**Background**

A national research council equips university robotics laboratories through a framework tender. The laboratories teach and test grasping with cups, tools and instruments made for people. They need a dexterous robotic hand that stands on the bench, ready to run. This lot is for left hands. The laboratories' own technicians do the repairs.

**Goals**

- Five fingers of human proportions, with 21 joints, 16 of them driven.
- Each finger presses with 20 N at its tip, in any pose, and the thumb with 15 N.
- The thumb's tip meets the tips of the index and the ring finger.
- The open hand closes fully, unloaded, within 1.2 s.
- Every fingertip senses pressure.
- A grip can be held for ten minutes.
- One finger can be changed with hand tools, and the rest of the hand kept.

**Constraints**

- 400 hands a year, each with its stand.
- No taller than 300 mm on the stand with the fingers straight. The palm is no wider than 95 mm, and the stand covers no more than 125 × 125 mm of bench.
- No more than 1.7 kg with the stand.
- Supply 24 V DC, at most 43 W. The laboratories' controllers speak CAN, and one cable carries supply and bus.
- Dry rooms, 15 to 30 °C, ordinary dust.
- Bids that meet the specification are ranked by price. The aim is a selling price under 12,000 euros with the stand.
- The maker is a precision engineering firm with CNC mills and lathes, sheet-metal work, 3D printing and its own assembly. Its suppliers cast, forge, sinter, cut gears, mould plastics and rubber, coat metals and populate circuit boards.

The designer's answer:

### What 20 N at a fingertip asks

I set the finger's segments at 32, 26 and 26 mm and the fingers' pitch at 19 mm. A straight finger pressing squarely with its pad has a lever of 69 mm at the knuckle: 20 N × 69 mm = 1.38 N m. The thumb is longer: pushed square to its length at the middle of its sensor, it makes 15 N × 100 mm = 1.50 N m at its base hinge. These moments must come from drives that fit a 95 mm palm.

### Where sixteen drives can go

One drive (motor, gearhead, screw and travel) is about 55 mm long.

| Place | Result |
|---|---|
| Forearm, with tendons | Hand and stand already take 273 mm; 55 mm more passes the 300 mm limit |
| Inside the fingers | 55 mm doesn't fit a 32 mm segment |
| Palm, with push-pull links | Fits |

So the fingers' twelve drives stand in the palm. The thumb's first segment is 51 mm long and takes two drives with a shorter travel. The last two sit at the thumb's base. The five end joints have no drive: a crossed link makes each follow its neighbour. That gives 21 joints with 16 drives, and saves five drives in the price.

### Screw or worm

A worm wheel of 7 mm radius in the knuckle would carry 1.55 N m / 7 mm = 221 N on a tooth. At module 0.5 and 4 mm width that is 221 / (4 × 0.5 × 0.35) = 316 MPa, about where bronze yields. A screw spreads the force and leaves the joint to plain pins.

A ball screw and its 36:1 gearhead pass 73% of the work: 0.8 mN m × 36 × 2π / 1 mm × 0.73 gives about 131 N. With a sliding screw, at some 35%, 63 N would remain, half of what the knuckle needs.

All drives are 8 mm in diameter. Two side by side take 18.4 mm of the 19 mm pitch. The price aim settles the rest: one gearhead ratio, two motor lengths and one slider serve all sixteen axes, 6,400 a year.

### Two drives share each knuckle

One bend drive has a lever of about 7.6 mm and gives 0.79 N m, too little. Two drives therefore move ball-ended rods on either side of the finger. Equal travel bends it and opposite travel swings it, and in bending their torques add.

The third drive works a bell crank close to the knuckle axis, and a link from there curls the middle joint. Its screw has 0.5 mm lead. With 1 mm it would give 182 N, or 0.40 N m where 0.75 is needed. At 11 mm/s its 10.2 mm of travel takes 0.93 s, inside the 1.2 s.

### A thumb that swings and turns about one point

A turning drive fixed in the palm would be disturbed by every swing. I put it inside the hollow shaft on which the thumb swings, so it swings along. The cost is a shaft wall of 0.85 mm under the rear bearing, and a 19 mm boss on the hand's back over the motor's end.

### Torque, axis by axis

Rated thrust × 0.79 (friction of guide and pins) × the least lever:

| Axis | Needs, N m | Thrust, lever | Gives, N m |
|---|---|---|---|
| Finger bend | 1.55, with the curl rod's pull | 131 N, 15 mm (two drives) | 1.56 |
| Finger curl, fully closed on a straight knuckle | 0.75 (estimate) | 348 N, 2.8 mm | 0.77 |
| Finger swing | none set | 131 N, 10 mm | 1.04 |
| Thumb swing | 1.47 | 253 N, 8.2 mm | 1.64 |
| Thumb rotation | none when pressing with the pad | 253 N, 5.9 mm | 1.18 |
| Thumb base bend | 1.50 | 253 N, 8.7 mm | 1.74 |
| Thumb curl | 0.90 | 253 N, 6.7 mm | 1.34 |

### Where the metal is thin

At peak, a finger's three rods press its knuckle down with 242 + 242 + 450 = 934 N. The knuckle yoke's side walls are only 0.9 mm thick and 6 mm high beside the rods. The front swing pin takes 395 N, and 395 N × 7.8 mm / 10.8 mm³ = 285 MPa. The notches in the walls' lower edges see 395 N × 3.7 mm / 8.1 mm³ × 2.2 = about 400 MPa. That calls for steel with a yield of 600 MPa, bought tempered and cut as sold.

Four fingers at 20 N load the palm frame's foot: 80 N × 180 mm / 10 mm / 3 screws = 480 N on each front M3 screw. Even an A2-70 screw yields only at 450 MPa × 5.03 mm² = 2.26 kN, so half of that as preload keeps the foot closed.

### Pieces, materials, processes

| Pieces | Material | Process, and what it asks |
|---|---|---|
| Palm frame, finger frames, segments, tips, thumb frame, yoke and swing cage | aluminium 7075-T6 | milled, anodised; inside corners take a cutter's radius |
| Thumb bracket | aluminium 7075-T6 | turned, then milled |
| Shells, covers, wrist adapter | aluminium 6061-T6 | milled, anodised; hollows no wider than their mouths |
| Collar | aluminium 6061-T6 | turned from tube |
| Stand plate | aluminium 6061-T6 | laser-cut |
| Knuckle yokes | stainless 420 | milled |
| Wrist plate, pivot sleeves | stainless 420 | turned; the plate also milled |
| Flat links | stainless 420 | laser-cut strip, eyes reamed |
| Pivot discs | stainless 303 | turned |
| Bushes; sliders | phosphor bronze | turned; milled |
| Bell cranks | brass C360 | milled |
| Pads | rubber NBR | pressed in moulds |
| Pedestal | PA6-GF30 | injection moulded, with draft and even walls |
| Driver and power board | FR4 | made and populated by a supplier |

Aluminium serves the 1.7 kg limit. Milled shells need no dies before the first order, at the price of machine time. Drives, ball links, hardened pins, two ball bearings, sensors and screws are bought.

### Leads, boards and heat

Each motor has a six-wire lead with its own plug on a round driver board in the wrist. A power board below it makes 9 V for the motors and 5 V for the logic. Film sensors lie under the fingertip pads. The fingers' sensor leads cross the middle joints on their axes, where they hardly stretch. The thumb's leads pass under its yoke and reach the wrist in a free bow. One four-core cable leaves between the wrist's lugs and is tied to the pedestal.

A thermistor on the palm frame lets the controllers cut the currents back from 60 °C.

### Building it, and changing a finger

Each finger is built aside with its three drives and held on the palm frame by two M2 screws. Then come the wrist plate, thumb base, lower palm shell, thumb, boards, remaining shells, palm pad, collar, adapter and stand. To change a finger, the technician opens the wrist and takes off the back shell. The thumb's three leads are unplugged and the thumb is unhinged, because it reaches through the front shells, which then come off as one. The finger's own four leads are unplugged and freed where they are glued or taped, and its two screws are undone.

### Check against the brief

| Target | Verdict |
|---|---|
| 21 joints, 16 driven | met |
| Human proportions | open; the palm's width is human, but all four fingers are 84 mm long, and the council must say whether that will do; if not, at least the little finger needs shorter segments of its own |
| 20 N at each fingertip | to be tested; the drives reach it on paper, with 1 to 3% to spare in the worst poses. As friction is estimated, the gearheads should go to 40:1 before release: a tenth more thrust, and 0.93 s × 40 / 36 = 1.03 s to close |
| 15 N at the thumb | to be tested; at least a tenth to spare on paper |
| Thumb meets index and ring finger | to be tested |
| Closes within 1.2 s | to be tested; 0.93 s worked out for the slowest axis |
| Pressure sensing | met, five films |
| Ten-minute grip | to be tested in a room at 30 °C; the frame must stay below 60 °C, where the currents fall |
| Finger change | to be tested; each finger is a unit with its drives, but the thumb must come off first, which is slow |
| Height 300 mm | met, 273 mm |
| Palm 95 mm | met, about 86 mm |
| Stand 125 mm square | met, 110 mm |
| Mass 1.7 kg | met, 1.48 kg at most |
| 24 V, 43 W | to be tested; the motors are held to 4.3 A × 9 V = 38.7 W, which leaves 4 W for losses and logic. With 0.3 A × 5 V of logic the 9 V converter must pass over 93%, or the 4.3 A must come down |
| One cable, CAN | met |
| Dry rooms, dust | to be tested; the knuckles are unsealed |
| Price | not costed; quotes and machine hours are needed before the bid; the shared drive family, following end joints and laser-cut links serve it |

Trade-offs, open where the council has to answer:

- Joint play leaves an estimated 2 mm at a fingertip when the load reverses.
- In about a quarter of the thumb's combined swing and rotation its yoke would meet the palm shell, and the controller bars it.
- Pushed sideways when leaned out, the thumb holds only 1.18 N m / 121 mm = 9.8 N. If the brief means its 15 N sideways too, the rotation drive must give 1.82 N m; that is to be asked.
- There are no brakes, so a grip isn't assured when the supply is cut. A bought mains buffer (UPS) with an alarm therefore has to come in the box (it isn't in the model yet), and carries the 24 V supply and the laboratory's controller through a power failure until someone has taken the load. For ten minutes, with 150 W allowed for the controller and 86% for the supply's efficiency, it must give (43 W / 0.86 + 150 W) × 10 min = 33 Wh; a controller that draws more needs a larger one. It sits ahead of the controller's cut-off, which is the hand's only stop, and it adds to the price. Once it is empty, or when the cut-off is used, the grip can still be lost. Unless the council agrees to that, the drives need brakes.
- The free-standing stand tips at about 1.48 kg × 9.81 × 55 mm / 260 mm = 3 N at fingertip height. Force tests need the hand held by its collar, not by the stand. For all other use the stand must be screwed to the bench. Four M5 screws go down through wells in the pedestal, so that their heads bear on the aluminium plate and not on plastic. Even four fingers at 20 N would pull each of the two far screws with only 80 N × 260 mm / 89 mm / 2 = 117 N. These screws are still missing from the model, and the laboratories haven't said whether their benches may be drilled; if not, the stand needs clamps.
- The wrist's two lugs are no standard robot flange; an arm needs an adapter plate.

design.py (build123d, millimetres) builds the pieces and their assembly, and ends with product, the parts list, where each made piece names the folder of its shop programs. Its other words: bodies: what moves as one, the first standing still; joins: how the copies of a body hold; joints: a tree, each at 0 in the pose drawn; flexible: thin and springy; loops: pins that close a linkage; couples: gears, screws, belts and cables; order: each copy with the way it comes from, and how far; show: about six seconds of the product at work; yearly: how many are made in a year; spec: the ratings, loads, sizes and flows of such a product; drives: what moves each axis; tools: tool points with their payload; harnesses: wires and cables with their ends, holds and runs, cut to length. Part 1 of 3:

FILE: design.py
"""Left five-finger linkage hand on its stand: 21 joints, 16 of them driven by ball screws.

+x is out of the palm, +y runs from the thumb to the little finger. In a digit's own frame z runs
along it, x toward its pads, and levers are given as (radius, degrees from z toward x).
"""
from collections import defaultdict, namedtuple
from functools import cache
from itertools import pairwise
from math import acos, asin, atan2, copysign, cos, degrees, dist, hypot, pi, radians, sin, sqrt, tan

from build123d import *


# ---- Pose, in degrees from the open hand
FINGER_POSE = {"index": (0, 47, 63), "middle": (0, 26, 33), "ring": (0, 29, 33), "little": (0, 35, 33)}  # swing, bend, curl
THUMB_POSE = (8, 0, 55, 34)  # swing, rotation, lean from upright, curl
SWING_RANGE, BEND_RANGE, CURL_RANGE = (-10, 10), (0, 70), (0, 90)
THUMB_SWING_RANGE, THUMB_TURN_RANGE, THUMB_LEAN_RANGE, THUMB_CURL_RANGE = (-25, 44), (-52, 24), (30, 75), (0, 60)
TIP_LOAD = {"Finger": 2, "Thumb": 1.5}  # kg: the tip forces of 20 N and 15 N

# ---- Fits
PIN_OVER, PIN_PRESS = 0.006, 0.01  # ISO 8734 dowel pins: what m6 stands over size, and what their seats are reamed under it
PIN_SEAT = 2  # the smallest reamer, so the hinges take oversize pins
PIN = PIN_SEAT + PIN_PRESS
PLAY = 0.02  # of a pin or sleeve in the hole that runs on it; all pins, guides and screws are greased
BEARING_PRESS = 0.01  # of an outer ring in its N7 seat
SIDE_PLAY = 0.1  # between a lug and its fork, each side
M16, M16_CLEAR, M2, M2_CLEAR, M25, M25_CLEAR, M3, M3_CLEAR = 1.6, 1.8, 2, 2.2, 2.5, 2.7, 3, 3.4
SINK = 2.24  # ISO 10642 head, in screw diameters

# ---- Stand
STAND_SIDE, STAND_CORNER, STAND_PLATE, STAND_TOP, STAND_SCREW_PITCH, STAND_CHAMFER = 110, 3, 6, 13, 94, 0.6
PEDESTAL_FOOT, PEDESTAL_HEAD, PEDESTAL_WIDE, PEDESTAL_WALL, PEDESTAL_FLOOR, UPRIGHT_X = 56, 42, 34, 3, 18, 17.5
DRAFT, SEAT_DRAFT, PEDESTAL_RIB, PEDESTAL_RIBS = 1, 0.6, 1.8, (-34, 34)  # degrees; the ribs under its plate
BENCH_HOLE, BENCH_WELL, BENCH_WALL = 5.5, 10.5, 2  # for M5 screws into the bench, whose heads bear on the stand plate

# ---- Wrist
COLLAR_D, COLLAR_BORE, COLLAR_Z0, COLLAR_Z1 = 64, 59.6, 39, 76
COLLAR_LEDGE_BORE, COLLAR_LEDGE = 49, 4
COLLAR_SCREW_Z, COLLAR_SCREWS = 70, range(0, 360, 60)
PILOT_D = 59.5  # adapter and wrist plate in the collar
ADAPTER_T, ADAPTER_SCREW_R, ADAPTER_SCREWS = 3, 26.5, (0, 90, 180, 270)
LUG_X, LUG_T, LUG_ROOT, LUG_END, LUG_Z, GUSSET_T, GUSSET_X = 10.5, 3, 52, 38, 22, 2.5, 21.5
LUG_HOLE_Y, LUG_HOLE_Z = 12.5, 27
INLET = (17, 13)  # window for the supply plug
WRIST_Z0, NECK_Z, WRIST_Z1, SPIGOT_D, WRIST_BORE, WRIST_BAR = 66, 73.5, 79.5, 56, 46, 5
SPIGOT_FLAT, NECK_SCREW_Z, NECK_SCREWS = 25.6, 76.5, (-78, 180, 20)
BOARD_D, BOARD_T, BOARD_HOLE_R, BOARD_HOLES = 57, 1.6, 25.5, (45, 135, 225, 315)
STANDOFF, STANDOFF_AF, STANDOFF_THREAD, BOARD_NOTCH = 7, 3.5, 4, 19
DRIVER_Z = WRIST_Z0 - STANDOFF - BOARD_T
POWER_Z = DRIVER_Z - STANDOFF - BOARD_T
# Sockets on the driver board, J1 onward, and the pins of each kind of plug
MOTOR_SOCKETS = {"index curl": (-16.5, -5), "index bend A": (-11, -10), "index bend B": (-5.5, -10), "thumb rotation": (-11, 0),
                 "middle curl": (-16.5, 5), "middle bend A": (-11, 10), "ring curl": (-5.5, 10), "middle bend B": (-5.5, 0),
                 "ring bend A": (16.5, -5), "thumb bend": (11, -10), "thumb curl": (5.5, -10), "ring bend B": (5.5, 0),
                 "little bend B": (16.5, 5), "little bend A": (11, 0), "little curl": (11, 10), "thumb swing": (5.5, 10)}
SENSOR_NETS = {f"{name} touch": f"TOUCH{k}" for k, name in enumerate(("thumb", *FINGER_POSE), 1)} | {"frame heat": "HEAT"}
SENSOR_SOCKETS = {name: (0, 6.2 * place) for name, place in zip(SENSOR_NETS, (-2.5, -1.5, -0.5, 1.5, 2.5, 0.5))}
MOTOR_NETS = ("U{}", "V{}", "W{}", "GND", "+3V3", "ANGLE{}")
LINK_NETS = ("+9V",) * 5 + ("GND",) * 6 + ("+5V", "CAN_TX", "CAN_RX")
INLET_NETS = ("CANL", "CANH", "GND", "+24V")
CABLE_D, CABLE_TIE_Y, CABLE_WAY = 4.5, -11, [(-45, 22.5), (-75, 22), (-104, 17.7), (-125, 10), (-150, 2.6)]  # its way in (y, z)

# ---- Drive: an 8 mm brushless motor with its encoder built in, a two-stage planetary gearhead, a threaded nose with the thrust bearing,
# and a 3 mm ball screw; z = 0 is the gearhead's face
MOTOR_D, GEARHEAD_L, NOSE_D, NOSE_L, FINE_PITCH = 8, 9, 6, 2.5, 0.5
MOTOR_FLATS = (7, 3.5)  # at its tail, for a slotted socket: across, long
SCREW_D, NUT_D, NUT_FLATS, NUT_L, NUT_FLOAT = 3, 7.5, 6, 7, 0.1
Motor = namedtuple("Motor", "length torque")  # the motor alone: mm, and mN m without end
CURL_MOTOR = Motor(22, 1.1)  # 6 g, 1.8 mN m/A, 3.6 ohm: 48,000 rpm unloaded on 9 V, rated at 0.65 A
THUMB_MOTOR = Motor(18, 0.8)  # 5 g, 1.4 mN m/A, 3.6 ohm: 60,000 rpm unloaded on 9 V, rated at 0.6 A
BEND_MOTOR = Motor(18, 0.8)  # the same with a tenth fewer turns, 1.26 mN m/A, 2.9 ohm: 67,000 rpm, rated at 0.67 A; the thumb's drum passes under its tail
# Gearhead and screw pass 73% at 1 mm lead, and 70% at 0.5 mm. The peak is 1.2 A at 1 mm lead, and is held to 0.85 A at 0.5 mm.
Gearing = namedtuple("Gearing", "motor ratio lead rated peak pieces")  # thrust at the nut, N
BEND_GEARING = Gearing(BEND_MOTOR, 36, 1, 131, 242, ("Motor", "Ball screw", "Ball nut"))  # 31 mm/s
CURL_GEARING = Gearing(CURL_MOTOR, 36, 0.5, 348, 450, ("Curl motor", "Curl ball screw", "Curl ball nut"))  # 11 mm/s
THUMB_GEARING = Gearing(THUMB_MOTOR, 36, 0.5, 253, 357, ("Thumb motor", "Short ball screw", "Thumb ball nut"))  # 14 mm/s
SWING_GEARING = THUMB_GEARING._replace(pieces=("Thumb motor", "Long ball screw", "Thumb ball nut"))
TURN_GEARING = THUMB_GEARING._replace(pieces=("Thumb motor", "Drum ball screw", "Thumb ball nut"))
GUIDE_PASSES, PINS_PASS = 0.88, 0.9  # of the thrust, after the friction of the slider's guide and of the linkage
ROOM, CURL_ROOM, SHORT_ROOM, END_PLATE = 23, 21, 18.5, 2.5  # the slider's room between its two stops
SLIDER_L, GUIDE_X, GUIDE_R, GUIDE_D, FORK_X = 10, -5.3, 2.3, 3, 6
GUIDE_SEAT = GUIDE_D - PIN_PRESS
FORK_WIDE, FORK_GAP, EYE_R = 5, 2.6, 2.1
BELLY_WIDE, BELLY_X, BELLY_FOOT_X, FORK_ROOT = 6.8, (-1.9, 3), (-2.9, 3.8), 3  # the slider's belly round its nut, and where its fork begins
BEND_ROD, CURL_ROD, ROD_D, ROD_EYE, BALL_D = 22.5, 28.4, 1.5, 5, 3.5
LINK_T, LINK_EYE, LINK_WAIST = 2.5, 1.85, 2.5  # strip that is rolled to 0.05 in thickness

# ---- Knuckles and finger frames; the origin is on the knuckle axis
KNUCKLE_X, INDEX_Y, FINGER_PITCH = 3.5, -30, 19
KNUCKLE_Z = {"index": 185, "middle": 188.5, "ring": 183.5, "little": 178.5}
KNUCKLES = {name: (KNUCKLE_X, INDEX_Y + k * FINGER_PITCH, z) for k, (name, z) in enumerate(KNUCKLE_Z.items())}
SWING_Z, FRAME_Z, SIDE_FACE = -11, -38.5, -36.5  # the swing axis, and the faces of the curl drive and of the two bend drives
SIDE_DRIVE, CURL_DRIVE_X, FRAME_SCREW = (2.6, 5.2), -8.6, (-8.2, 6.1)
POST_X, POST_Y, FRONT_POST, ROOF_HALF = (-10.4, -6), (4.1, 8), (6.4, 2.4), 7.3
SEAT_X, SEAT_STEP, SEAT_SPIGOT = -5.4, 0.8, 8.4  # the step and the spigot that locate a frame on its teeth
DRIVE_SPOTS = [(CURL_DRIVE_X, 0, FRAME_Z), (SIDE_DRIVE[0], -SIDE_DRIVE[1], SIDE_FACE), (*SIDE_DRIVE, SIDE_FACE)]
YOKE_X0, YOKE_X1, YOKE_WALL, YOKE_HALF, YOKE_Z0, YOKE_Z1, YOKE_CAP = -10, 13.3, 2, 8.6, -11, -5, 6.5
YOKE_NOTCHES, YOKE_NOTCH_R = (-7.6, 8.6), 0.8
HEAD_X0, HEAD_X1 = YOKE_X0 + YOKE_WALL + SIDE_PLAY, YOKE_X1 - YOKE_WALL - SIDE_PLAY
HEAD_R, BUSH_D, BUSH_L, TIP_BUSH_L, BUSH_PRESS = 2.6, 3, 4, 2, 0.02
SLEEVE_D, SLEEVE_ROOT, SLEEVE_L, EAR_BORE = 3.4, 2.4, 1.8, 4.5  # the root is pressed into the tongue
SLEEVE_SEAT, EAR_BUSH_L = SLEEVE_D - BUSH_PRESS, SLEEVE_L - SIDE_PLAY

# ---- Finger segments
# The next segment's lever; radius and half width of the knuckle in its fork; the radius of its ears, and how far its back
# reaches past the hinge; and the x up to which the knuckle's hood closes the channel
Hinge = namedtuple("Hinge", "lever knuckle tongue ear lip brim")
FIRST_L, MIDDLE_L = 32, 26
MIDDLE_HINGE = Hinge((5, 45), 6, 5.4, 4.2, 2.4, -3.4)
TIP_HINGE, THUMB_TIP_HINGE = Hinge((4.2, 56), 4.6, 5.4, 3.2, 0.2, -1.6), Hinge((4.4, 70), 4.9, 5.9, 3.6, 0.2, -2.4)
HOOD_WALL, HOOD_GAP, CUTTER_R = 0.85, 0.15, 1.55
FIRST_HALF, MIDDLE_HALF, BACK, MIDDLE_BACK, TIP_BACK, BACK_R = 8, 7.65, 6.5, 7, 5.4, 4
ROOT_EAR, SEAM, CHANNEL, WEB = 4.5, 0.3, 6, 1.1
CORE_X, PAD_X, SKIRT_X, SKIRT, FIRST_PAD_Z, MIDDLE_PAD_Z = 6.8, 9, 3, 1.6, 12, 5.5  # the pads wrap round a metal core
RIB_PITCH, RIB = 1.2, 0.3
HORN, HORN_R = (9.5, 55), 2.6
HORN_PIN_L, HORN_CLIP, HORN_GROOVE = 14.9, (1.5, 4, 0.4), 0.45  # DIN 6799 1.5: groove, outside, thickness
CRANK_IN, CRANK_OUT, ANCHOR = (9.5, 235), (7.2, 280), (3.2, -45)
CURL_LINK, PULL_PIN = 23.8, 2.5  # the pin spans the middle segment's fork under the link's pull
# Rows: z, back, front, half width, fullness (2 is an ellipse)
TIP_ROWS = [(-3.5, -5.8, 9.4, 7.6, 4.5), (2, -5.8, 9.7, 7.6, 4.2), (7, -5.6, 9.7, 7.5, 3.4), (12.5, -5.3, 8.8, 7.3, 2.8),
            (18, -5, 6.8, 6.7, 2.5), (22.5, -4.6, 4, 5.4, 2.3), (25, -4, 1.6, 3.7, 2.1), (26.2, -2.8, -0.8, 1.4, 2)]
TIP_SEAT = [(11, 5.6), (3.8, 8, 2.2), (-2.3, 26.5)]  # the line between a tip and its pad
THUMB_TIP_ROWS = [(-3.5, -6.3, 10.5, 8.2, 4.5), (2, -6.3, 10.8, 8.2, 4.2), (7, -5.9, 11, 8.1, 3.4), (12.5, -5.2, 10.2, 7.8, 2.8),
                  (18, -4.5, 8.4, 7, 2.5), (23, -3.8, 5.6, 5.7, 2.3), (26, -2.9, 2.9, 3.9, 2.1), (27.3, -1.4, 0.6, 1.4, 2)]
THUMB_TIP_SEAT = [(12, 4), (5, 8.5, 2.2), (-0.8, 27.6)]
SENSOR, SENSOR_AT, TIP_SLOT_Z = (8, 11, 0.3), 7.5, 14  # film under the tip pad

# ---- Thumb base; the origin is where its swing and rotation axes cross
THUMB_CENTRE = (17, -19, 104)
DRUM_R, DRUM_Z0, DRUM_Z1, DRUM_BACK, CAP_Z0, CAP_Z1 = 22.3, -17, 13, -5.5, 14.5, 20
DRUM_SCREWS = [(10.8, -3), (10.8, 3)]
DRUM_BEVEL_R, DRUM_BEVEL = 14.5, 20  # where the bevel of its upper rim begins, and its angle: it passes under the index finger's motors
BOSS_D, BOSS_WALL, BOSS_X = 19, 0.8, -31.6
SWING_BEARING, TAIL_BEARING = (12, 21, 5), (10, 15, 4)  # 6801 and F6700: bore, outside, width
TAIL_FLANGE = (16.5, 0.8)  # of the F6700: outside, width
DRUM_PIN, DRUM_BUSH_D, DRUM_HOLE = 4, 6, 6.5
BRACKET_D, BRACKET_BORE, BRACKET_FLAT, TURN_DRIVE_X, SHAFT_END, CIRCLIP = 15, 8.3, -3.9, -20.5, -39.7, (9.6, 0.8)
SWING_ARM, SWING_PLANE, SWING_TILT, SWING_LINE, SWING_FACE = 11, -20.5, 10, 10.5, 22.8
TURN_CRANK, SHORT_LINK = (3.8, -7.8), 9
ARM_Z0, ARM_Z1, ARM_R, WEB_X0, WEB_X1 = 7.8, 10.8, 5, 8.6, 13  # thumb yoke
KEEL_Z, KEEL_X, KEEL_R = (-12.2, -9.4), (22.5, 26.3), 5  # its keel passes under the tails of the thumb's motors
KEEL_WINDOW = 5.6  # between the keel's two legs
THUMB_PIVOT, THUMB_ANCHOR, THUMB_EAR = (24.5, -1.5), (9.5, 142), 3.6

# ---- Thumb segments
THUMB_FIRST_L, THUMB_MIDDLE_L = 51, 34
THUMB_DRIVE, THUMB_WALL, THUMB_WALL_X = (-2, 4.3, 21.5), (8.4, 10.8), (-5.9, 3.4)
THUMB_RAIL, THUMB_RAIL_X = (7, 9.2), (-9.6, -5.1)  # takes the cover screws
THUMB_HUB, THUMB_MIDDLE_HUB, THUMB_HALF, THUMB_BACK, THUMB_PAD_Z = 5.4, 4.7, 8.3, 6.8, 16
THUMB_LEVER, THUMB_TIP_ANCHOR = (8, -120), (2.9, -60)
BASE_LINK, THUMB_LINK = 33.2, 17.8
DISC_D, DISC_T, DISC_RECESS, DISC_HOLE_R, DISC_HOLE_D = 15, 2, (5.5, 1.4), 5.6, 1.5
TRUNNION_D, TRUNNION_PILOT, DISC_BUSH_D = 7, 1, 8
THUMB_SIDE_HOLE, THUMB_SLOT = ((-1.6, 10.3), 1.5), (1.6, 7.6, 41.1, 43.7)  # in the middle segment; in the cover's back
THUMB_ROWS = [(-1, -11, 9.4, 12.1, 3), (7, -13.1, 11, 12.6, 2.7), (16, -14.3, 12.2, 12.9, 2.5), (26, -14.6, 12.8, 12.9, 2.35), (36, -14, 12.6, 12.7, 2.35),
              (45, -12.9, 11.6, 12.4, 2.6), (51, -12.2, 9.2, 11.8, 2.75), (55, -11.3, 6.4, 11, 2.9), (58, -9.6, 3.6, 9.8, 3), (61, -6.2, 0, 7.6, 3)]
THUMB_PAD, DRUM_WALL = [(16, 11.5), (0.8, 11, 4), (-3.4, 37, 17), (9, 44.5, 6), (16, 44.5)], 1.5
THUMB_BEAK_X, THUMB_LID_X, THUMB_LID_SCREWS = -7.2, 8, (15, 20)  # where the cover's beak ends; the lid under the pad
THUMB_COVER_SCREWS = [((-1.5, 8.5), 11.6), ((-8.2, 9), 10.1)]  # (x, z), and y under the head; the second stands further back, on its rail

# ---- Palm. Rows: z, back, front, thumb side, little finger side, then the four corners' distances from the z axis:
# back by the thumb, front by the thumb, front by the little finger, back by the little finger
PALM_ROWS = [(76, -17, 21, -22.5, 22, 19, 24, 22, 19), (80, -20.5, 23, -29.5, 28, 23.3, 28, 25.8, 23), (84, -23.3, 24.6, -33.8, 32, 26.2, 30.5, 29, 26),
             (90, -26.4, 25.6, -37.5, 36.4, 29.6, 33.3, 32.8, 29.8), (100, -28.6, 25.3, -40.5, 40.3, 33.1, 36.5, 35.9, 33.3),
             (114, -28.5, 23, -42, 41.5, 34.7, 39, 36.4, 35), (135, -25.8, 21, -42.6, 40.7, 35.4, 40.2, 36.6, 34.8),
             (153, -21.9, 21.7, -42.4, 39.8, 34.8, 40.6, 36.9, 33.2), (166, -18.4, 23, -41.8, 39, 34.4, 40.6, 37, 31.9),
             (184, -13.4, 23, -41.2, 38.3, 33.9, 40.2, 36.8, 30.7)]
NECK, NECK_BORE = [(29.4, 88, 26), (18, 99)], [(SPIGOT_D / 2 + 0.1, 85, 14), (16, 97)]  # (radius, z) of the dome that the palm sits in
SHELL_WALL, BULGE_R, BULGE_BLEND = 1.5, 25, 5
PALM_SEAM, SEAM_SKEW, UPPER_SEAM_Z, SHELL_GAP = ((7, 70), (12.5, 190)), 5, 153.5, 0.2
SHELL_TOP, SHOULDER_TOP, HOOD_TOP = -11.6, -9.4, -7.7  # from each knuckle: the shell's sides, its back, and the hood in front
SHOULDER_ROLL, HOOD_ROLL, HOOD_R, VALLEY_R, VALLEY_DEEP = 4.6, 4.2, 7.3, 3.2, 5.3
FINGERS_Y = (-39.2, 36.8)  # the room between the shells' sides
OPENING_X, OPENING_Y, OPENING_Z0, OPENING_Z1 = 17.5, 5, 88.8, 122.5
SIDE_SCREWS = [(10.8, -41.7, 157), (10.5, -41.8, 125.5), (1.8, 39.3, 158), (2, 41, 125.5)]  # tops of the heads
TAB_DEEP, TAB_T, TAB_WIDE, TAB_END = 1.3, 1.2, 7, 3.2
SHELL_NUT_D, SHELL_NUT_SEAT, SHELL_NUT_FLANGE = 3.24, 3.2, (5, 0.4)
PALM_PAD_T, PALM_RIB_PITCH = 1.3, 1.5
# Rows: z, then the pad's two edges in y
PALM_PAD_ROWS = [(96, 19, 25), (99, 13, 29), (110, 9, 31), (124, 7, 31.5), (128, 2, 31.5), (129.5, -19, 31.5), (136, -29, 30),
                 (155, -32, 25), (159.5, -32, 22), (164.5, -30.5, 9.5), (170, -21, -6), (172, -16, -11.5)]

# ---- Palm frame
FRAME_X0, FRAME_X1, SPINE_X = -13, -9.5, -15.5
HOUSING_X0, HOUSING_X1, HOUSING_D, TAIL_D = -21, -6.5, 24, 17  # the outer faces of the thumb's two bearings, and the metal round each
TOOTH_T, FOOT_HALF, HEEL_X, HEEL_Y, HEEL_TOP = 5, 19, -22.5, (8.5, 14.5), 122
FOOT_X = (SPINE_X + FRAME_X1) / 2
FOOT_SCREWS = [(FOOT_X, y) for y in (-14, 0, 14)] + [(HEEL_X + 3, side * sum(HEEL_Y) / 2) for side in (-1, 1)]
FOOT_DOWEL, FOOT_DOWELS = 3, [(FOOT_X, y) for y in (-7, 7)]
BACK_SCREWS, BACK_SCREW_X, BACK_POST_R = [(-23, 127), (23, 127)], -15.6, 3.4  # (y, z), and x under the heads
BACK_HOLE = (2.4, 4.4)  # for the screw, and for its head
LEAD_WINDOW = (-5, 8, 102, 120)  # y0, y1, z0, z1
THERMISTOR, THERMISTOR_AT = (1.5, 3, 6), (FRAME_X1, -1.5, 128)  # between the middle and the ring finger's motors
CAGE_SCREW_X, CAGE_SCREWS, CAGE_SPINE = -2, (5.5, 17), 4  # in the swing drive's frame


# ======== Plane geometry
def polar(radius, angle, start=(0, 0)):
    return start[0] + radius * sin(radians(angle)), start[1] + radius * cos(radians(angle))


def heading(a, b):
    return degrees(atan2(b[0] - a[0], b[1] - a[1]))


def lever_angle(pivot, radius, far, link, side):
    """Where a lever stands when a link ties its end to the point far."""
    span = dist(pivot, far)
    return heading(pivot, far) + side * degrees(acos((radius**2 + span**2 - link**2) / (2 * radius * span)))


def xz(point, y=0):
    return point[0], y, point[1]


def row_at(rows, z):
    """The sizes between rows, on smooth curves that never overshoot them."""
    k = max(0, min(len(rows) - 2, sum(r[0] <= z for r in rows) - 1))
    step = rows[k + 1][0] - rows[k][0]
    t = (z - rows[k][0]) / step

    def slope(j, i):
        p, q = ((rows[n + 1][i] - rows[n][i]) / (rows[n + 1][0] - rows[n][0]) for n in (max(j - 1, 0), min(j, len(rows) - 2)))
        return 2 * p * q / (p + q) if p * q > 0 else 0

    return [(1 + 2 * t) * (1 - t) ** 2 * rows[k][i] + t * t * (3 - 2 * t) * rows[k + 1][i]
            + step * t * (1 - t) * ((1 - t) * slope(k, i) - t * slope(k + 1, i)) for i in range(1, len(rows[0]))]


def steps(a, b, pitch):
    count = round((b - a) / pitch)
    return [a + (b - a) * k / count for k in range(count + 1)]


CROSS_LINK = round(dist(polar(*ANCHOR), polar(*TIP_HINGE.lever, (0, MIDDLE_L))), 1)
THUMB_CROSS_LINK = round(dist(polar(*THUMB_TIP_ANCHOR), polar(*THUMB_TIP_HINGE.lever, (0, THUMB_MIDDLE_L))), 1)


# ======== Sketches
def joined(bends):
    """A face from (start, middle, end) arcs and (point,) corners, with lines between them."""
    edges = []
    for bend, following in zip(bends, bends[1:] + bends[:1]):
        if len(bend) == 3:
            edges.append(Edge.make_three_point_arc(*bend))
        if (bend[-1] - following[0]).length > 1e-6:
            edges.append(Edge.make_line(bend[-1], following[0]))
    return Face(Wire(edges))


def outline(*corners):
    """A polygon; a third number rounds that corner."""
    points, bends = [Vector(c[0], c[1]) for c in corners], []
    for k, (corner, p) in enumerate(zip(corners, points)):
        if len(corner) == 2 or not corner[2]:
            bends.append((p,))
            continue
        u, v = (points[k - 1] - p).normalized(), (points[(k + 1) % len(points)] - p).normalized()
        half, r = acos(u.dot(v)) / 2, corner[2]
        bends.append((p + u * (r / tan(half)), p + (u + v).normalized() * (r / sin(half) - r), p + v * (r / tan(half))))
    return joined(bends)


def both_sides(*corners):
    """A polygon that is symmetric about its first axis."""
    return outline(*corners, *[(c[0], -c[1], *c[2:]) for c in reversed(corners)])


def oblong(u0, u1, v0, v1, r=0):
    return outline((u0, v0, r), (u1, v0, r), (u1, v1, r), (u0, v1, r))


def disc(centre, r):
    return Face(Wire.make_circle(r, Plane((*centre, 0))))


def hexagon(centre, across_flats):
    return outline(*(polar(across_flats / sqrt(3), -60 * k, centre) for k in range(6)))


def lever(*hubs):
    """The outline laid anticlockwise round hubs (u, v, radius); a negative radius is a hollow, 0 a corner."""
    normals = [atan2(b[1] - a[1], b[0] - a[0]) - pi / 2 + asin((a[2] - b[2]) / dist(a[:2], b[:2])) for a, b in zip(hubs, hubs[1:] + hubs[:1])]
    bends = []
    for k, (u, v, r) in enumerate(hubs):
        start = normals[k - 1]
        sweep = (normals[k] - start) % (2 * pi) if r > 0 else -((start - normals[k]) % (2 * pi))
        bends.append(tuple(Vector(u + r * cos(start + sweep * t), v + r * sin(start + sweep * t)) for t in ((0, 0.5, 1) if r else (0,))))
    return joined(bends)


def ring_through(points):
    return Face(Wire([Edge.make_spline([Vector(p) for p in points], periodic=True, parameters=list(range(len(points) + 1)))]))


def oval(z, back, front, half, fullness, inset=0):
    """A section of a fingertip or of the thumb."""
    a, b, points = (front - back) / 2 - inset, half - inset, []
    for k in range(24):
        c, s = -cos(k * pi / 12), -sin(k * pi / 12)
        r = (abs(c) ** fullness + abs(s) ** fullness) ** (-1 / fullness)
        points.append(((front + back) / 2 + a * r * c, b * r * s, z))
    return ring_through(points)


# ======== Features, each added to or cut from the piece being built
ADD, CUT, KEEP = Mode.ADD, Mode.SUBTRACT, Mode.INTERSECT
X, Y, Z = Vector(1, 0, 0), Vector(0, 1, 0), Vector(0, 0, 1)
FAR = 60  # well outside a piece


def along_x(sketch, a, b, mode=ADD):
    """Extrudes a sketch in (y, z)."""
    extrude(Plane.YZ.offset(a) * sketch, b - a, dir=X, mode=mode)


def along_y(sketch, a, b, mode=ADD):
    """Extrudes a sketch in (x, z)."""
    extrude(Plane.XZ.offset(-a) * sketch, b - a, dir=Y, mode=mode)


def along_z(sketch, a, b, mode=ADD):
    extrude(Plane.XY.offset(a) * sketch, b - a, dir=Z, mode=mode)


def cheeks(sketch, inner, outer, mode=ADD):
    """Extrudes a sketch in (x, z) on both sides of the middle plane."""
    along_y(sketch, inner, outer, mode)
    along_y(sketch, -outer, -inner, mode)


def bore(at, direction, d, depth, mode=CUT):
    add(Solid.make_cylinder(d / 2, depth, Plane(at, z_dir=direction)), mode=mode)


def cross_hole(point, d):
    along_y(disc(point, d / 2), -FAR, FAR, CUT)


def sunk_hole(at, direction, screw, clear, depth, above=2):
    """A countersunk hole; at is the middle of the head's top."""
    head, r = SINK * screw / 2, clear / 2
    hole = Solid.revolve(Plane.XZ * outline((0, -above), (head, -above), (head, 0), (r, head - r), (r, depth), (0, depth)), 360, Axis.Z)
    add(Plane(at, z_dir=direction) * hole, mode=CUT)


def turned(*corners, mode=ADD):
    """Revolves (radius, z) corners about z."""
    revolve(Plane.XZ * outline(*corners), Axis.Z, mode=mode)


def ribbed(section, z0, z1, pitch=RIB_PITCH):
    """Lofts section(z, inset) with a rib at each pitch."""
    loft([section(z, RIB * (k % 2)) for k, z in enumerate(steps(z0, z1, pitch / 2))], ruled=True)


def radial(angle):
    return Vector(cos(radians(angle)), sin(radians(angle)))


def point(frame, *at):
    return (frame * Pos(*at)).position


def way(frame, direction):
    return point(frame, direction) - frame.position


SWING_DRIVE = Pos(THUMB_CENTRE) * Rot(SWING_TILT, 0, 0) * Plane((SWING_PLANE, SWING_FACE, -SWING_LINE - FORK_X), x_dir=Z, z_dir=-Y).location


# ======== Drives
def make_motor(size):
    r, tail = MOTOR_D / 2, -GEARHEAD_L - size.length
    with BuildPart() as motor:
        turned((0, tail), (r - 1, tail), (r, tail + 1), (r, -GEARHEAD_L - 0.2), (r - 0.2, -GEARHEAD_L), (0, -GEARHEAD_L))
        turned((0, -GEARHEAD_L), (r, -GEARHEAD_L), (r, 0), (NOSE_D / 2, 0), (NOSE_D / 2, NOSE_L), (0, NOSE_L))
        cheeks(oblong(-FAR, FAR, -FAR, tail + MOTOR_FLATS[1]), MOTOR_FLATS[0] / 2, FAR, CUT)
        bore(Z * NOSE_L, -Z, SCREW_D + PLAY, 2 * NOSE_L)
    return motor.part


def make_ball_screw(room=ROOM):
    with BuildPart() as screw:
        along_z(disc((0, 0), SCREW_D / 2), PLAY - NOSE_L, NOSE_L + room - 0.2)
        chamfer(screw.edges().sort_by(Axis.Z)[-1], 0.3)
    return screw.part


def make_ball_nut():
    """Its balls return through its two thick sides."""
    flat, end = NUT_FLATS / 2, NUT_L / 2
    with BuildPart() as nut:
        Cylinder(NUT_D / 2, NUT_L)
        chamfer(nut.edges().filter_by(GeomType.CIRCLE), 0.4)
        along_y(both_sides((flat, end - 0.5), (flat - 0.5, end), (0.5 - flat, end), (-flat, end - 0.5)), -FAR, FAR, KEEP)
        Hole((SCREW_D + PLAY) / 2)
    return nut.part


def make_slider():
    """The guide pin takes the moment of the rod in its fork. The window's ends take the ball nut's thrust, and its sides the torque;
    the nut floats there until screw and guide pin have lined it up, and is then bonded. The belly bears the rod's moment without the bond."""
    half, side, end = FORK_WIDE / 2, NUT_FLATS / 2 + NUT_FLOAT, (NUT_L + NUT_FLOAT) / 2
    belly = [(BELLY_FOOT_X[1], half, 1.3), (BELLY_X[1], BELLY_WIDE / 2, 1), (BELLY_X[0], BELLY_WIDE / 2, 1), (BELLY_FOOT_X[0], half, 1.3)]
    with BuildPart() as slider:
        along_z(both_sides((FORK_X + EYE_R, half), *belly, (GUIDE_X - GUIDE_R, half, GUIDE_R)), -SLIDER_L / 2, SLIDER_L / 2)
        along_y(both_sides((FORK_X + EYE_R, 1), (side + 0.4, SLIDER_L / 2), (-FAR, SLIDER_L / 2)), -FAR, FAR, KEEP)
        along_z(oblong(FORK_ROOT, FAR, -FORK_GAP / 2, FORK_GAP / 2, 1.28), -FAR, FAR, CUT)
        along_y(oblong(-side, side, -end, end, 0.8), -FAR, FAR, CUT)
        Hole(SCREW_D / 2 + 2 * NUT_FLOAT)
        with Locations((GUIDE_X, 0)):
            Hole((GUIDE_D + PLAY) / 2)
        cross_hole((FORK_X, 0), PIN_SEAT)
    return slider.part


def make_ball_link(length):
    with BuildPart() as link:
        along_z(disc((0, 0), ROD_D / 2 - 0.01), 0, length)
        for z in (0, length):
            along_y(disc((0, z), ROD_EYE / 2), -ROD_D / 2, ROD_D / 2)
        with Locations((0, 0, 0), (0, 0, length)):
            Sphere((BALL_D + PLAY) / 2, rotation=(90, 0, 0), mode=CUT)
    return link.part


def make_link_ball():
    with BuildPart() as ball:
        Sphere(BALL_D / 2, rotation=(90, 0, 0))
        Box(FAR, FORK_GAP - PLAY, FAR, mode=KEEP)
        cross_hole((0, 0), PIN)
    return ball.part


def link_outline(length, far_pin=PIN):
    blend, far_eye = 2, LINK_EYE + (far_pin - PIN) / 2
    u = LINK_WAIST / 2 + blend
    v, w = (sqrt((eye + blend) ** 2 - u**2) + 0.01 for eye in (LINK_EYE, far_eye))
    return lever((0, 0, LINK_EYE), (u, v, -blend), (u, length - w, -blend), (0, length, far_eye), (-u, length - w, -blend), (-u, v, -blend))


def flat_link(length, far_pin=PIN):
    with BuildPart() as link:
        along_y(link_outline(length, far_pin), -LINK_T / 2, LINK_T / 2)
        cross_hole((0, 0), PIN + PLAY)
        cross_hole((0, length), far_pin + PLAY)
    return link.part


def make_curl_link():
    return flat_link(CURL_LINK, PULL_PIN)


def make_cross_link():
    return flat_link(CROSS_LINK)


def make_short_link():
    return flat_link(SHORT_LINK)


def make_thumb_base_link():
    return flat_link(BASE_LINK)


def make_thumb_curl_link():
    return flat_link(THUMB_LINK)


def make_thumb_cross_link():
    return flat_link(THUMB_CROSS_LINK)


# ======== Knuckles
def make_finger_frame():
    """A cage of three posts for three drives, whose floors and roofs stop the sliders, under the head on which the yoke swings."""
    floor, deck, step = FRAME_Z + NOSE_L, SIDE_FACE + NOSE_L, CURL_DRIVE_X + MOTOR_D / 2
    low, high, top = floor + CURL_ROOM, deck + ROOM, SWING_Z + HEAD_R - 0.2
    (back, front), (inner, outer), (post, half) = POST_X, POST_Y, FRONT_POST
    tail = [(back, outer, 4), (CURL_DRIVE_X + GUIDE_X - GUIDE_R, 1.4, 1.5)]
    with BuildPart() as frame:
        along_z(both_sides((HEAD_X1, half), (6, 9.2, 4), (0, 9.2, 8), (-3, outer, 8), *tail), FRAME_Z, deck)
        along_y(oblong(step, FAR, -FAR, SIDE_FACE), -FAR, FAR, CUT)
        along_z(both_sides((front, outer), *tail), floor, low + 2)
        along_y(oblong(-FAR, back, floor, low), -FAR, FAR, CUT)
        along_x(oblong(-inner, inner, floor, low), -FAR, step - 0.1, CUT)
        along_x(oblong(-3, 3, floor, low, 1.3), -FAR, CURL_DRIVE_X + FORK_X, CUT)  # for the curl slider's fork
        along_y(oblong(YOKE_X0 - 1.6, FAR, low + 1.4, 0), -FAR, FAR, CUT)  # under the yoke and the sensor's lead
        along_z(oblong(post, HEAD_X1, -half, half), deck, top)
        along_z(oblong(HEAD_X0, HEAD_X0 + BUSH_L, -half, half), low, top)
        along_z(oblong(HEAD_X0, front, -inner, inner), low, high)
        along_z(both_sides((post + 1.5, half), (5, 4.5), (5, ROOF_HALF, 2), (SIDE_DRIVE[0] + GUIDE_X - 2.6, ROOF_HALF, 2)), high, high + 2)
        along_z(oblong(HEAD_X0 + BUSH_L, post, -half, half, 1.6), high - 1, 0, CUT)  # for the curl rod
        bore((HEAD_X1, 0, SWING_Z), -X, BUSH_D, HEAD_X1 - HEAD_X0)
        along_z(oblong(-FAR, SEAT_X, -FAR, FAR) - both_sides((0, FAR), (SEAT_X, FAR), (SEAT_X, SEAT_SPIGOT / 2 - PLAY, 1.5),
                                                             (CURL_DRIVE_X - MOTOR_D / 2, SEAT_SPIGOT / 2 - PLAY, 4.1)), FRAME_Z, FRAME_Z + SEAT_STEP, CUT)
        for x, y, face in DRIVE_SPOTS:
            bore((x, y, face), Z, NOSE_D, NOSE_L)  # M6 x 0.5
            bore((x + GUIDE_X, y, face), Z, GUIDE_SEAT, NOSE_L + ROOM + END_PLATE)
        for side in (-1, 1):
            bore((FRAME_SCREW[0], side * FRAME_SCREW[1], FRAME_Z + SEAT_STEP), Z, M2, 6.5)
    return frame.part


def plain_bush(length, shaft=PIN, seat=BUSH_D):
    """Pressed in, and then reamed to size once more."""
    with BuildPart() as bush:
        inner, r = (shaft + PLAY) / 2, (seat + BUSH_PRESS) / 2
        turned((inner, 0), (r, 0), (r, length - 0.3), (r - 0.15, length), (inner, length))
    return bush.part


def make_tip_bush():
    return plain_bush(TIP_BUSH_L)


def make_swing_bush():
    return plain_bush(BUSH_L)


def make_ear_bush():
    return plain_bush(EAR_BUSH_L, SLEEVE_D, EAR_BORE)


def make_pivot_sleeve():
    """A stub axle, pressed through a tongue's wall; z = 0 is the tongue's side. Its thread takes the pivot screw, or a puller."""
    with BuildPart() as sleeve:
        r = SLEEVE_D / 2
        turned((M2 / 2, -SLEEVE_ROOT), (r - 0.15, -SLEEVE_ROOT), (r, 0.3 - SLEEVE_ROOT), (r, SLEEVE_L), (M2 / 2, SLEEVE_L))
    return sleeve.part


def make_knuckle_yoke():
    tongue, inner0, inner1 = MIDDLE_HINGE.tongue, YOKE_X0 + YOKE_WALL, YOKE_X1 - YOKE_WALL
    inside, cradle = ROOF_HALF + 0.4, ROOT_EAR + 0.5
    with BuildPart() as yoke:
        along_y(outline((YOKE_X0, YOKE_Z0), (YOKE_X1, YOKE_Z0), (YOKE_X1, YOKE_Z1, 1), (-cradle - 0.3, YOKE_Z1, cradle), (-cradle - 0.6, 2, 1.5), (YOKE_X0, 2, 2)), -YOKE_HALF, YOKE_HALF)
        along_y(outline((YOKE_X0, YOKE_Z1), (-BACK, YOKE_Z1), (-BACK, 2.5), (-BACK - 0.9, YOKE_CAP, 0.6), (YOKE_X0, 4, 3)), -tongue, tongue)
        along_y(lever((-BACK, YOKE_Z1, 0), (3.8, YOKE_Z1, 0), (0, 0, 3.8), (-BACK, 2.5, 0)), -tongue, tongue)
        along_z(both_sides((YOKE_X1, YOKE_HALF, 3.5), (YOKE_X0, YOKE_HALF, 3)), -FAR, FAR, KEEP)
        along_z(oblong(3.8, inner1, -inside, inside, 1.6), -FAR, FAR, CUT)  # for the two bend rods
        along_z(oblong(inner0, 6, -CHANNEL / 2, CHANNEL / 2, 1.6), -FAR, FAR, CUT)  # for the bell crank and the sensor's lead
        along_z(oblong(inner0, inner1, -inside, inside, 1.6), -FAR, SWING_Z + 4.2, CUT)  # for the frame's head
        along_z(oblong(inner0, -4.4, -4.7, 4.7, 1.6), -FAR, -2, CUT)  # lets the lead pass beside it
        for x in (YOKE_X0, inner1):
            along_x(lever((0, SWING_Z, 2.3), (4.8, YOKE_Z0 + 0.2, 0), (-4.8, YOKE_Z0 + 0.2, 0)), x, x + YOKE_WALL)
        for x in YOKE_NOTCHES:
            cheeks(disc((x, YOKE_Z0), YOKE_NOTCH_R), inside - 1.5, FAR, CUT)
        bore((YOKE_X0, 0, SWING_Z), X, PIN_SEAT, FAR)
        cross_hole((0, 0), SLEEVE_SEAT)
    return yoke.part


def make_bell_crank():
    rod, link = polar(*CRANK_IN), polar(*CRANK_OUT)
    with BuildPart() as crank:
        along_y(lever((0, 0, HORN_R - 0.4), (*link, EYE_R), (*rod, EYE_R)), -FORK_WIDE / 2, FORK_WIDE / 2)
        along_y(outline((-FAR, -FAR), (FAR, -FAR), (FAR, -2), (-2, -2), (-2, FAR), (-FAR, FAR)), -FORK_GAP / 2, FORK_GAP / 2, CUT)
        cross_hole((0, 0), PIN + PLAY)
        cross_hole(rod, PIN_SEAT)
        cross_hole(link, PIN_SEAT)
    return crank.part


# ======== Finger segments
def segment_section(z, back, half):
    return Plane.XY.offset(z) * both_sides((PAD_X + 2, half), (-back, half, BACK_R))


def mitre(hinge, x):
    """How far from a hinge both segments stop short, at x toward the pads, so that it can close."""
    return x / tan(radians(hinge.lever[1])) + SEAM


def ear_root(hinge, z=0):
    """The middle of the round between an ear and the seam across the back."""
    drop = hinge.lip - SEAM + CUTTER_R
    return -sqrt((hinge.ear + CUTTER_R + PLAY) ** 2 - drop**2), z - drop


def tongue_end(length, hinge):
    """Shapes a segment's far end into a hollow knuckle, which keeps the joint closed as the next segment's fork rolls over it."""
    (radius, angle), r, seam = hinge.lever, hinge.knuckle, length - hinge.lip
    notch, closed = LINK_EYE + 0.45, polar(radius, 180 - angle, (0, length))
    hub, flank = radius - notch - 0.05, SEAM + CUTTER_R
    along_y(lever((0, length, hinge.ear + SEAM), (*closed, notch), (12, length, 0), (12, length + 12, 0), (-12, length + 12, 0),
                  (-12, seam, 0), (*ear_root(hinge, length), SEAM - CUTTER_R)), -FAR, FAR, CUT)
    with BuildPart(mode=Mode.PRIVATE) as knuckle:
        along_y(outline((-r, length - 7), (CORE_X, length - 7), (CORE_X, length + r), (-r, length + r, r)), -hinge.tongue, hinge.tongue)
        fillet(knuckle.edges().filter_by(GeomType.CIRCLE), CUTTER_R)
    add(knuckle.part)
    along_y(lever((12, length - mitre(hinge, 12), 0), (12, length + 12, 0), (SEAM, length + 12, 0),
                  (flank, length + sqrt((hub + CUTTER_R + PLAY) ** 2 - flank**2), CUTTER_R), (0, length, -hub), (*closed, notch),
                  (CORE_X, length - mitre(hinge, CORE_X), 0)), -FAR, FAR, CUT)
    along_y(oblong(hinge.brim, FAR, length - 10, length + 12), -CHANNEL / 2, CHANNEL / 2, CUT)
    revolve(Plane.XY.offset(length) * both_sides((r - HOOD_WALL, CHANNEL / 2 - PLAY, 2.1), (0, CHANNEL / 2 - PLAY)), Axis((0, 0, length), Y), mode=CUT)


def fork_end(hinge, pin_d=PIN):
    """Shapes a segment's near end into a socket for the knuckle, with the lever by which a link pulls it."""
    pin, gap, deep = polar(*hinge.lever), hinge.tongue + SIDE_PLAY, hinge.knuckle + HOOD_GAP
    face = pin[0] - LINK_EYE
    along_y(lever((0, 0, hinge.ear), (*pin, LINK_EYE), (CORE_X - 0.5, mitre(hinge, CORE_X - 0.5), 0), (12, mitre(hinge, 12), 0), (12, FAR, 0),
                  (-12, FAR, 0), (-12, SEAM - hinge.lip, 0), (*ear_root(hinge), -CUTTER_R)), -FAR, FAR, KEEP)
    along_z(both_sides((face, gap, CUTTER_R), (-deep, gap, CUTTER_R)), -FAR, deep, CUT)
    along_y(lever((0, -6, 0), (12, -6, 0), (12, pin[1] - LINK_EYE, 0), (*pin, -LINK_EYE), (face - 0.02, pin[1], 0), (0, pin[1], 0)), -gap, gap, CUT)
    cross_hole(pin, pin_d - PIN_PRESS)


def pad_seat(z0, half):
    along_y(oblong(CORE_X, FAR, z0, FAR), -FAR, FAR, CUT)
    cheeks(oblong(SKIRT_X, FAR, z0, FAR, 1.6), half - SKIRT, FAR, CUT)


def make_finger_first_segment():
    horn, gap = polar(*HORN), MIDDLE_HINGE.tongue + SIDE_PLAY
    slot, ball = (FORK_WIDE + SIDE_PLAY) / 2, SIDE_DRIVE[1] - FORK_GAP / 2
    with BuildPart() as segment:
        loft([segment_section(-6, BACK, FIRST_HALF), segment_section(FIRST_L, MIDDLE_BACK, MIDDLE_HALF)])
        along_y(lever((0, 0, ROOT_EAR), (6.3, 1, -1.6), (*horn, HORN_R), (CORE_X + 1.6, 9.8, -1.6), (CORE_X, FAR, 0), (-9, FAR, 0), (-9, 20, 0)), -FAR, FAR, KEEP)
        tongue_end(FIRST_L, MIDDLE_HINGE)
        pad_seat(FIRST_PAD_Z, FIRST_HALF)
        cheeks(oblong(ROOT_EAR + 0.2, FAR, -FAR, 8.8, 2.5), ball, FAR, CUT)  # leaves the two horns between the rod ends
        along_y(oblong(-FAR, horn[0] - HORN_R, -FAR, ROOT_EAR), -gap, gap, CUT)
        channel = [(slot, 0), (slot, 13), (4.5, 14.5, 2.6), (4.5, 22, 2.6), (CHANNEL / 2, 23.5), (CHANNEL / 2, FIRST_L - MIDDLE_HINGE.lip - 1, 2.6)]
        along_x(outline(*channel, *[(-y, *rest) for y, *rest in reversed(channel)]), WEB - BACK, FAR, CUT)
        cross_hole((0, 0), EAR_BORE)
        cross_hole(horn, PIN_SEAT)
        cross_hole(polar(*ANCHOR, (0, FIRST_L)), PIN_SEAT)
        cross_hole((0, FIRST_L), SLEEVE_SEAT)
    return segment.part


def make_finger_middle_segment():
    with BuildPart() as segment:
        loft([segment_section(-5, MIDDLE_BACK, MIDDLE_HALF), segment_section(7, MIDDLE_BACK, MIDDLE_HALF), segment_section(MIDDLE_L, TIP_BACK, MIDDLE_HALF)])
        fork_end(MIDDLE_HINGE, PULL_PIN)
        tongue_end(MIDDLE_L, TIP_HINGE)
        pad_seat(MIDDLE_PAD_Z, MIDDLE_HALF)
        along_x(oblong(-CHANNEL / 2, CHANNEL / 2, -FAR, MIDDLE_L - 1.3, 2.6), WEB - TIP_BACK, FAR, CUT)
        cross_hole((0, 0), EAR_BORE)
        cross_hole((0, MIDDLE_L), PIN_SEAT)
    return segment.part


def wrap_pad(z0, length, half, far_hinge, near_hinge=None):
    """A ribbed pad that closes a segment's channel and wraps round its core."""
    tip_x, glue = PAD_X + 0.5, 0.05
    near = [(z0 - SEAM, z0 + glue), (tip_x, mitre(near_hinge, tip_x))] if near_hinge else [(tip_x, z0 + glue, 2)]
    end = length - mitre(far_hinge, CORE_X)
    with BuildPart() as pad:
        ribbed(lambda z, inset: Plane.XY.offset(z) * both_sides((PAD_X - inset, half - inset / 2, BACK_R), (0, half - inset / 2)), z0 - 0.2, length)
        along_y(outline((SKIRT_X + glue, z0 + glue, 1.6), *near, (tip_x, length - mitre(far_hinge, tip_x)), (CORE_X, end), (SKIRT_X + glue, min(end, length - 5), 1)), -FAR, FAR, KEEP)
        along_y(oblong(0, CORE_X + glue, -FAR, FAR), SKIRT - half - glue, half + glue - SKIRT, CUT)
    return pad.part


def make_finger_first_pad():
    return wrap_pad(FIRST_PAD_Z, FIRST_L, FIRST_HALF, MIDDLE_HINGE)


def make_finger_middle_pad():
    return wrap_pad(MIDDLE_PAD_Z, MIDDLE_L, MIDDLE_HALF, TIP_HINGE, MIDDLE_HINGE)


def pad_side(seat):
    return outline(*seat, (seat[-1][0], FAR), (FAR, FAR), (FAR, seat[0][1]))


def sensor_place(seat):
    """On a tip's pad seat, with z out of it and y toward the finger's end."""
    slope = heading(*seat[1:])
    return Plane(xz(polar(SENSOR_AT, slope, seat[1])), x_dir=Y, z_dir=xz(polar(1, slope + 90))).location


def tip_segment(rows, seat, hinge):
    with BuildPart() as tip:
        loft([oval(*row) for row in rows])
        along_y(pad_side(seat), -FAR, FAR, CUT)
        fork_end(hinge)
        along_x(oblong(-FORK_GAP / 2, FORK_GAP / 2, -FAR, TIP_SLOT_Z, 1.28), -3, FAR, CUT)  # for the cross link and the sensor's lead
        cross_hole((0, 0), BUSH_D)
    return tip.part


def tip_pad(rows, seat):
    with BuildPart() as pad:
        ribbed(lambda z, inset: oval(z, *row_at(rows, z), inset - RIB / 2), seat[0][1] - 0.5, rows[-1][0])
        along_y(pad_side(seat), -FAR, FAR, KEEP)
        with Locations(sensor_place(seat)):
            Box(SENSOR[0] + 0.2, SENSOR[1] + 0.2, 2 * SENSOR[2], mode=CUT)
    return pad.part


def make_finger_tip():
    return tip_segment(TIP_ROWS, TIP_SEAT, TIP_HINGE)


def make_finger_tip_pad():
    return tip_pad(TIP_ROWS, TIP_SEAT)


def make_touch_sensor():
    with BuildPart() as film:
        Box(*SENSOR, align=(Align.CENTER, Align.CENTER, Align.MIN))
    return film.part


# ======== Thumb base
SHAFT_SHOULDER = HOUSING_X1 - THUMB_CENTRE[0]
CIRCLIP_X = HOUSING_X0 - THUMB_CENTRE[0]
BRACKET_NOSE = TURN_DRIVE_X + NOSE_L + CURL_ROOM + END_PLATE
DRUM_BUSH_L = ARM_Z1 - ARM_Z0 + SIDE_PLAY
# (radius, x) from the shaft's end
SHAFT = [(TAIL_BEARING[0] / 2 - 0.3, SHAFT_END), (TAIL_BEARING[0] / 2, SHAFT_END + 0.3), (TAIL_BEARING[0] / 2, SHAFT_SHOULDER - 8),
         (SWING_BEARING[0] / 2, SHAFT_SHOULDER - 6), (SWING_BEARING[0] / 2, SHAFT_SHOULDER), (7, SHAFT_SHOULDER), (7, SHAFT_SHOULDER + 0.5)]


def make_thumb_bracket():
    """Swings on its hollow shaft, and carries the drive and the two pins on which the drum turns."""
    r, floor, shoulder = BRACKET_D / 2, TURN_DRIVE_X + NOSE_L, ARM_Z1 - DRUM_BUSH_L - SIDE_PLAY / 2
    with BuildPart() as bracket:
        revolve(outline((SHAFT_END, 0), *(corner[::-1] for corner in SHAFT), (SHAFT[-1][1], r), (BRACKET_NOSE, r), (BRACKET_NOSE, 0)), Axis.X)
        revolve(oblong(CIRCLIP_X - CIRCLIP[1] - 0.1, CIRCLIP_X, CIRCLIP[0] / 2, r), Axis.X, mode=CUT)  # for a snap ring SW 10, which has no lugs to rub the outer ring
        along_x(lever((0, -SWING_ARM, EYE_R), (0, -4, 3)), SWING_PLANE - FORK_WIDE / 2, SWING_PLANE + FORK_WIDE / 2)
        along_x(oblong(-FAR, FAR, -FAR, -r - 0.1), SWING_PLANE - FORK_GAP / 2, SWING_PLANE + FORK_GAP / 2, CUT)
        along_z(disc((0, 0), DRUM_BUSH_D / 2 + 0.2), -shoulder, shoulder)  # takes the bushes' end thrust
        along_y(oblong(floor, floor + CURL_ROOM, -NUT_D / 2 - 0.5, NUT_D / 2 + 0.5, 1.3), -FAR, FAR, CUT)
        along_z(outline((floor, -FAR), (FAR, -FAR), (FAR, BRACKET_FLAT + 1), (BRACKET_NOSE, BRACKET_FLAT + 1), (BRACKET_NOSE - 1, BRACKET_FLAT), (floor, BRACKET_FLAT)), -r, r, CUT)
        bore(X * TURN_DRIVE_X, -X, BRACKET_BORE, FAR)
        bore(X * TURN_DRIVE_X, X, NOSE_D, NOSE_L)  # M6 x 0.5
        bore((BRACKET_NOSE, -GUIDE_X, 0), -X, GUIDE_SEAT, BRACKET_NOSE - TURN_DRIVE_X - 0.4)
        bore((SWING_PLANE - FORK_WIDE, 0, -SWING_ARM), X, PIN_SEAT, 2 * FORK_WIDE)
        Hole((DRUM_PIN - PIN_PRESS) / 2)
    return bracket.part

def make_drum_bush():
    return plain_bush(DRUM_BUSH_L, DRUM_PIN, DRUM_BUSH_D)


def make_swing_cage():
    """Holds the thumb's swing drive on the palm frame, which lies toward +y."""
    base, r = THUMB_CENTRE[0] + SWING_PLANE - FRAME_X1, MOTOR_D / 2 + 0.2
    with BuildPart() as cage:
        along_z(oblong(GUIDE_X - GUIDE_R, r, -r, base, 1), 0, NOSE_L + ROOM + END_PLATE)
        along_x(oblong(-FAR, CAGE_SPINE, NOSE_L, NOSE_L + ROOM), -FAR, FAR, CUT)
        along_y(outline((1.5, FAR), (1.5, 21, 4), (r + 1, 15), (r + 1, FAR)), -FAR, FAR, CUT)  # clears the bracket's arm
        bore((0, 0, 0), Z, NOSE_D, NOSE_L)  # M6 x 0.5
        bore(X * GUIDE_X, Z, GUIDE_SEAT, FAR)
        for z in CAGE_SCREWS:
            sunk_hole((CAGE_SCREW_X, CAGE_SPINE + 0.1, z), Y, M2, M2_CLEAR, FAR)
    return cage.part


def make_thumb_yoke():
    """Turns on the bracket and carries the thumb's base hinge, with the anchor of its base link."""
    anchor, lug = polar(*THUMB_ANCHOR, THUMB_PIVOT), THUMB_WALL[1] + SIDE_PLAY
    half, pivot_z = THUMB_DRIVE[1] + FORK_WIDE / 2, THUMB_PIVOT[1]
    with BuildPart() as yoke:
        along_z(lever((0, 0, ARM_R), (WEB_X0, -half, 0), (WEB_X1, -half, 0), (WEB_X1, half, 0), (WEB_X0, half, 0)), -ARM_Z1, ARM_Z1)
        along_y(oblong(-FAR, WEB_X0, -ARM_Z0, ARM_Z0, 1.6), -FAR, FAR, CUT)
        along_y(lever((WEB_X0, -ARM_Z1, 0), (WEB_X1, -ARM_Z1, 0), (KEEL_X[0], KEEL_Z[0] + KEEL_R, KEEL_R), (KEEL_X[1] + 1, KEEL_Z[0] + 2, 2), (*anchor, EYE_R), (KEEL_X[1], KEEL_Z[1] + 1.9, -1.9),
                      (KEEL_X[0], KEEL_Z[1] + KEEL_R, -KEEL_R), (KEEL_X[0] - KEEL_R, pivot_z, 0), (WEB_X0, pivot_z, 0)), -half, half)
        along_y(lever((WEB_X1 - 2, pivot_z - THUMB_EAR, 0), (*THUMB_PIVOT, THUMB_EAR), (WEB_X1 - 2, pivot_z + THUMB_EAR, 0)), -lug - 2.2, lug + 2.2)
        along_z(oblong(WEB_X1 + 1, FAR, -lug, lug, 2), pivot_z - THUMB_EAR, FAR, CUT)
        along_z(lever((*TURN_CRANK, EYE_R), (WEB_X1 - 1, TURN_CRANK[1] - EYE_R, 0), (WEB_X1 - 1, TURN_CRANK[1] + EYE_R, 0)), -FORK_WIDE / 2, FORK_WIDE / 2)
        along_z(oblong(0, TURN_CRANK[0] + 3, -FAR, 0), -FORK_GAP / 2, FORK_GAP / 2, CUT)
        along_z(oblong(anchor[0] - 3.6, FAR, THUMB_DRIVE[1] - FORK_GAP / 2, THUMB_DRIVE[1] + FORK_GAP / 2, 1.28), -FAR, pivot_z - THUMB_EAR, CUT)
        along_z(oblong(WEB_X1 + 1, THUMB_PIVOT[0] - 1.5, -KEEL_WINDOW / 2, KEEL_WINDOW / 2, 2), -FAR, 0, CUT)  # for the thumb's leads
        Hole(DRUM_BUSH_D / 2)
        bore((*TURN_CRANK, -FORK_WIDE), Z, PIN_SEAT, 2 * FORK_WIDE)
        cross_hole(anchor, PIN_SEAT)
        cross_hole(THUMB_PIVOT, EAR_BORE)
        for spot in DRUM_SCREWS:
            bore((*spot, ARM_Z1), -Z, M2, 5)
    return yoke.part


def make_drum_cover():
    """The sill under its mouth keeps the thumb's leads off the palm shell."""
    mouth, lugs = 8.7, THUMB_WALL[1] + 2.9
    edge = [(mouth, DRUM_Z0 + 2.6, 2.6), (mouth, -5.6, 2), (lugs, -5.6, 1.6), (lugs, 2.6, 1.6), (mouth, 2.6, 2), (mouth, ARM_Z1, 1.6)]
    with BuildSketch() as hollow:
        Circle(DRUM_R - DRUM_WALL)
        split(bisect_by=Plane.XZ.offset(-ARM_Z1))
        fillet(hollow.vertices().group_by(Axis.Y)[-1], 3.1)
    with BuildPart() as drum:
        Sphere(DRUM_R, rotation=(0, 0, 180))
        along_x(hollow.sketch, -FAR, 0, CUT)
        revolve(Plane.YZ * (hollow.sketch & oblong(-FAR, 0, -FAR, FAR)), Axis.Z, 180, mode=CUT)
        along_y(oblong(DRUM_BACK, FAR, DRUM_Z0, DRUM_Z1), -FAR, FAR, KEEP)
        along_x(outline(*edge, *[(-y, *rest) for y, *rest in reversed(edge)]), 0, FAR, CUT)
        along_z(outline((DRUM_BACK - 1, 8), (DRUM_BACK + 8, DRUM_R + 2), (DRUM_BACK - 1, DRUM_R + 2)), 0, FAR, CUT)  # clears the fingers' motors
        turned((DRUM_BEVEL_R, DRUM_Z1), polar(DRUM_R, 90 + DRUM_BEVEL, (DRUM_BEVEL_R, DRUM_Z1)), (FAR, DRUM_Z1), mode=CUT)
        along_z(disc((0, 0), DRUM_HOLE / 2), 0, FAR, CUT)
        along_z(lever((0, 0, 13), (-10, 0, 13)), DRUM_Z0, 0, CUT)  # blunts the lower rim
        for spot in DRUM_SCREWS:
            sunk_hole((*spot, DRUM_Z1), -Z, M2, M2_CLEAR, 4)
    return drum.part


def make_drum_cap():
    with BuildPart() as cap:
        Sphere(DRUM_R, rotation=(0, 0, 180))
        along_y(oblong(DRUM_BACK, FAR, CAP_Z0, CAP_Z1), -FAR, FAR, KEEP)
        Hole((DRUM_PIN - PIN_PRESS) / 2)
    return cap.part


# ======== Thumb segments
THUMB_FRONT = THUMB_DRIVE[0] - GUIDE_X + GUIDE_R + 0.4  # keeps the sensor's lead off the sliders
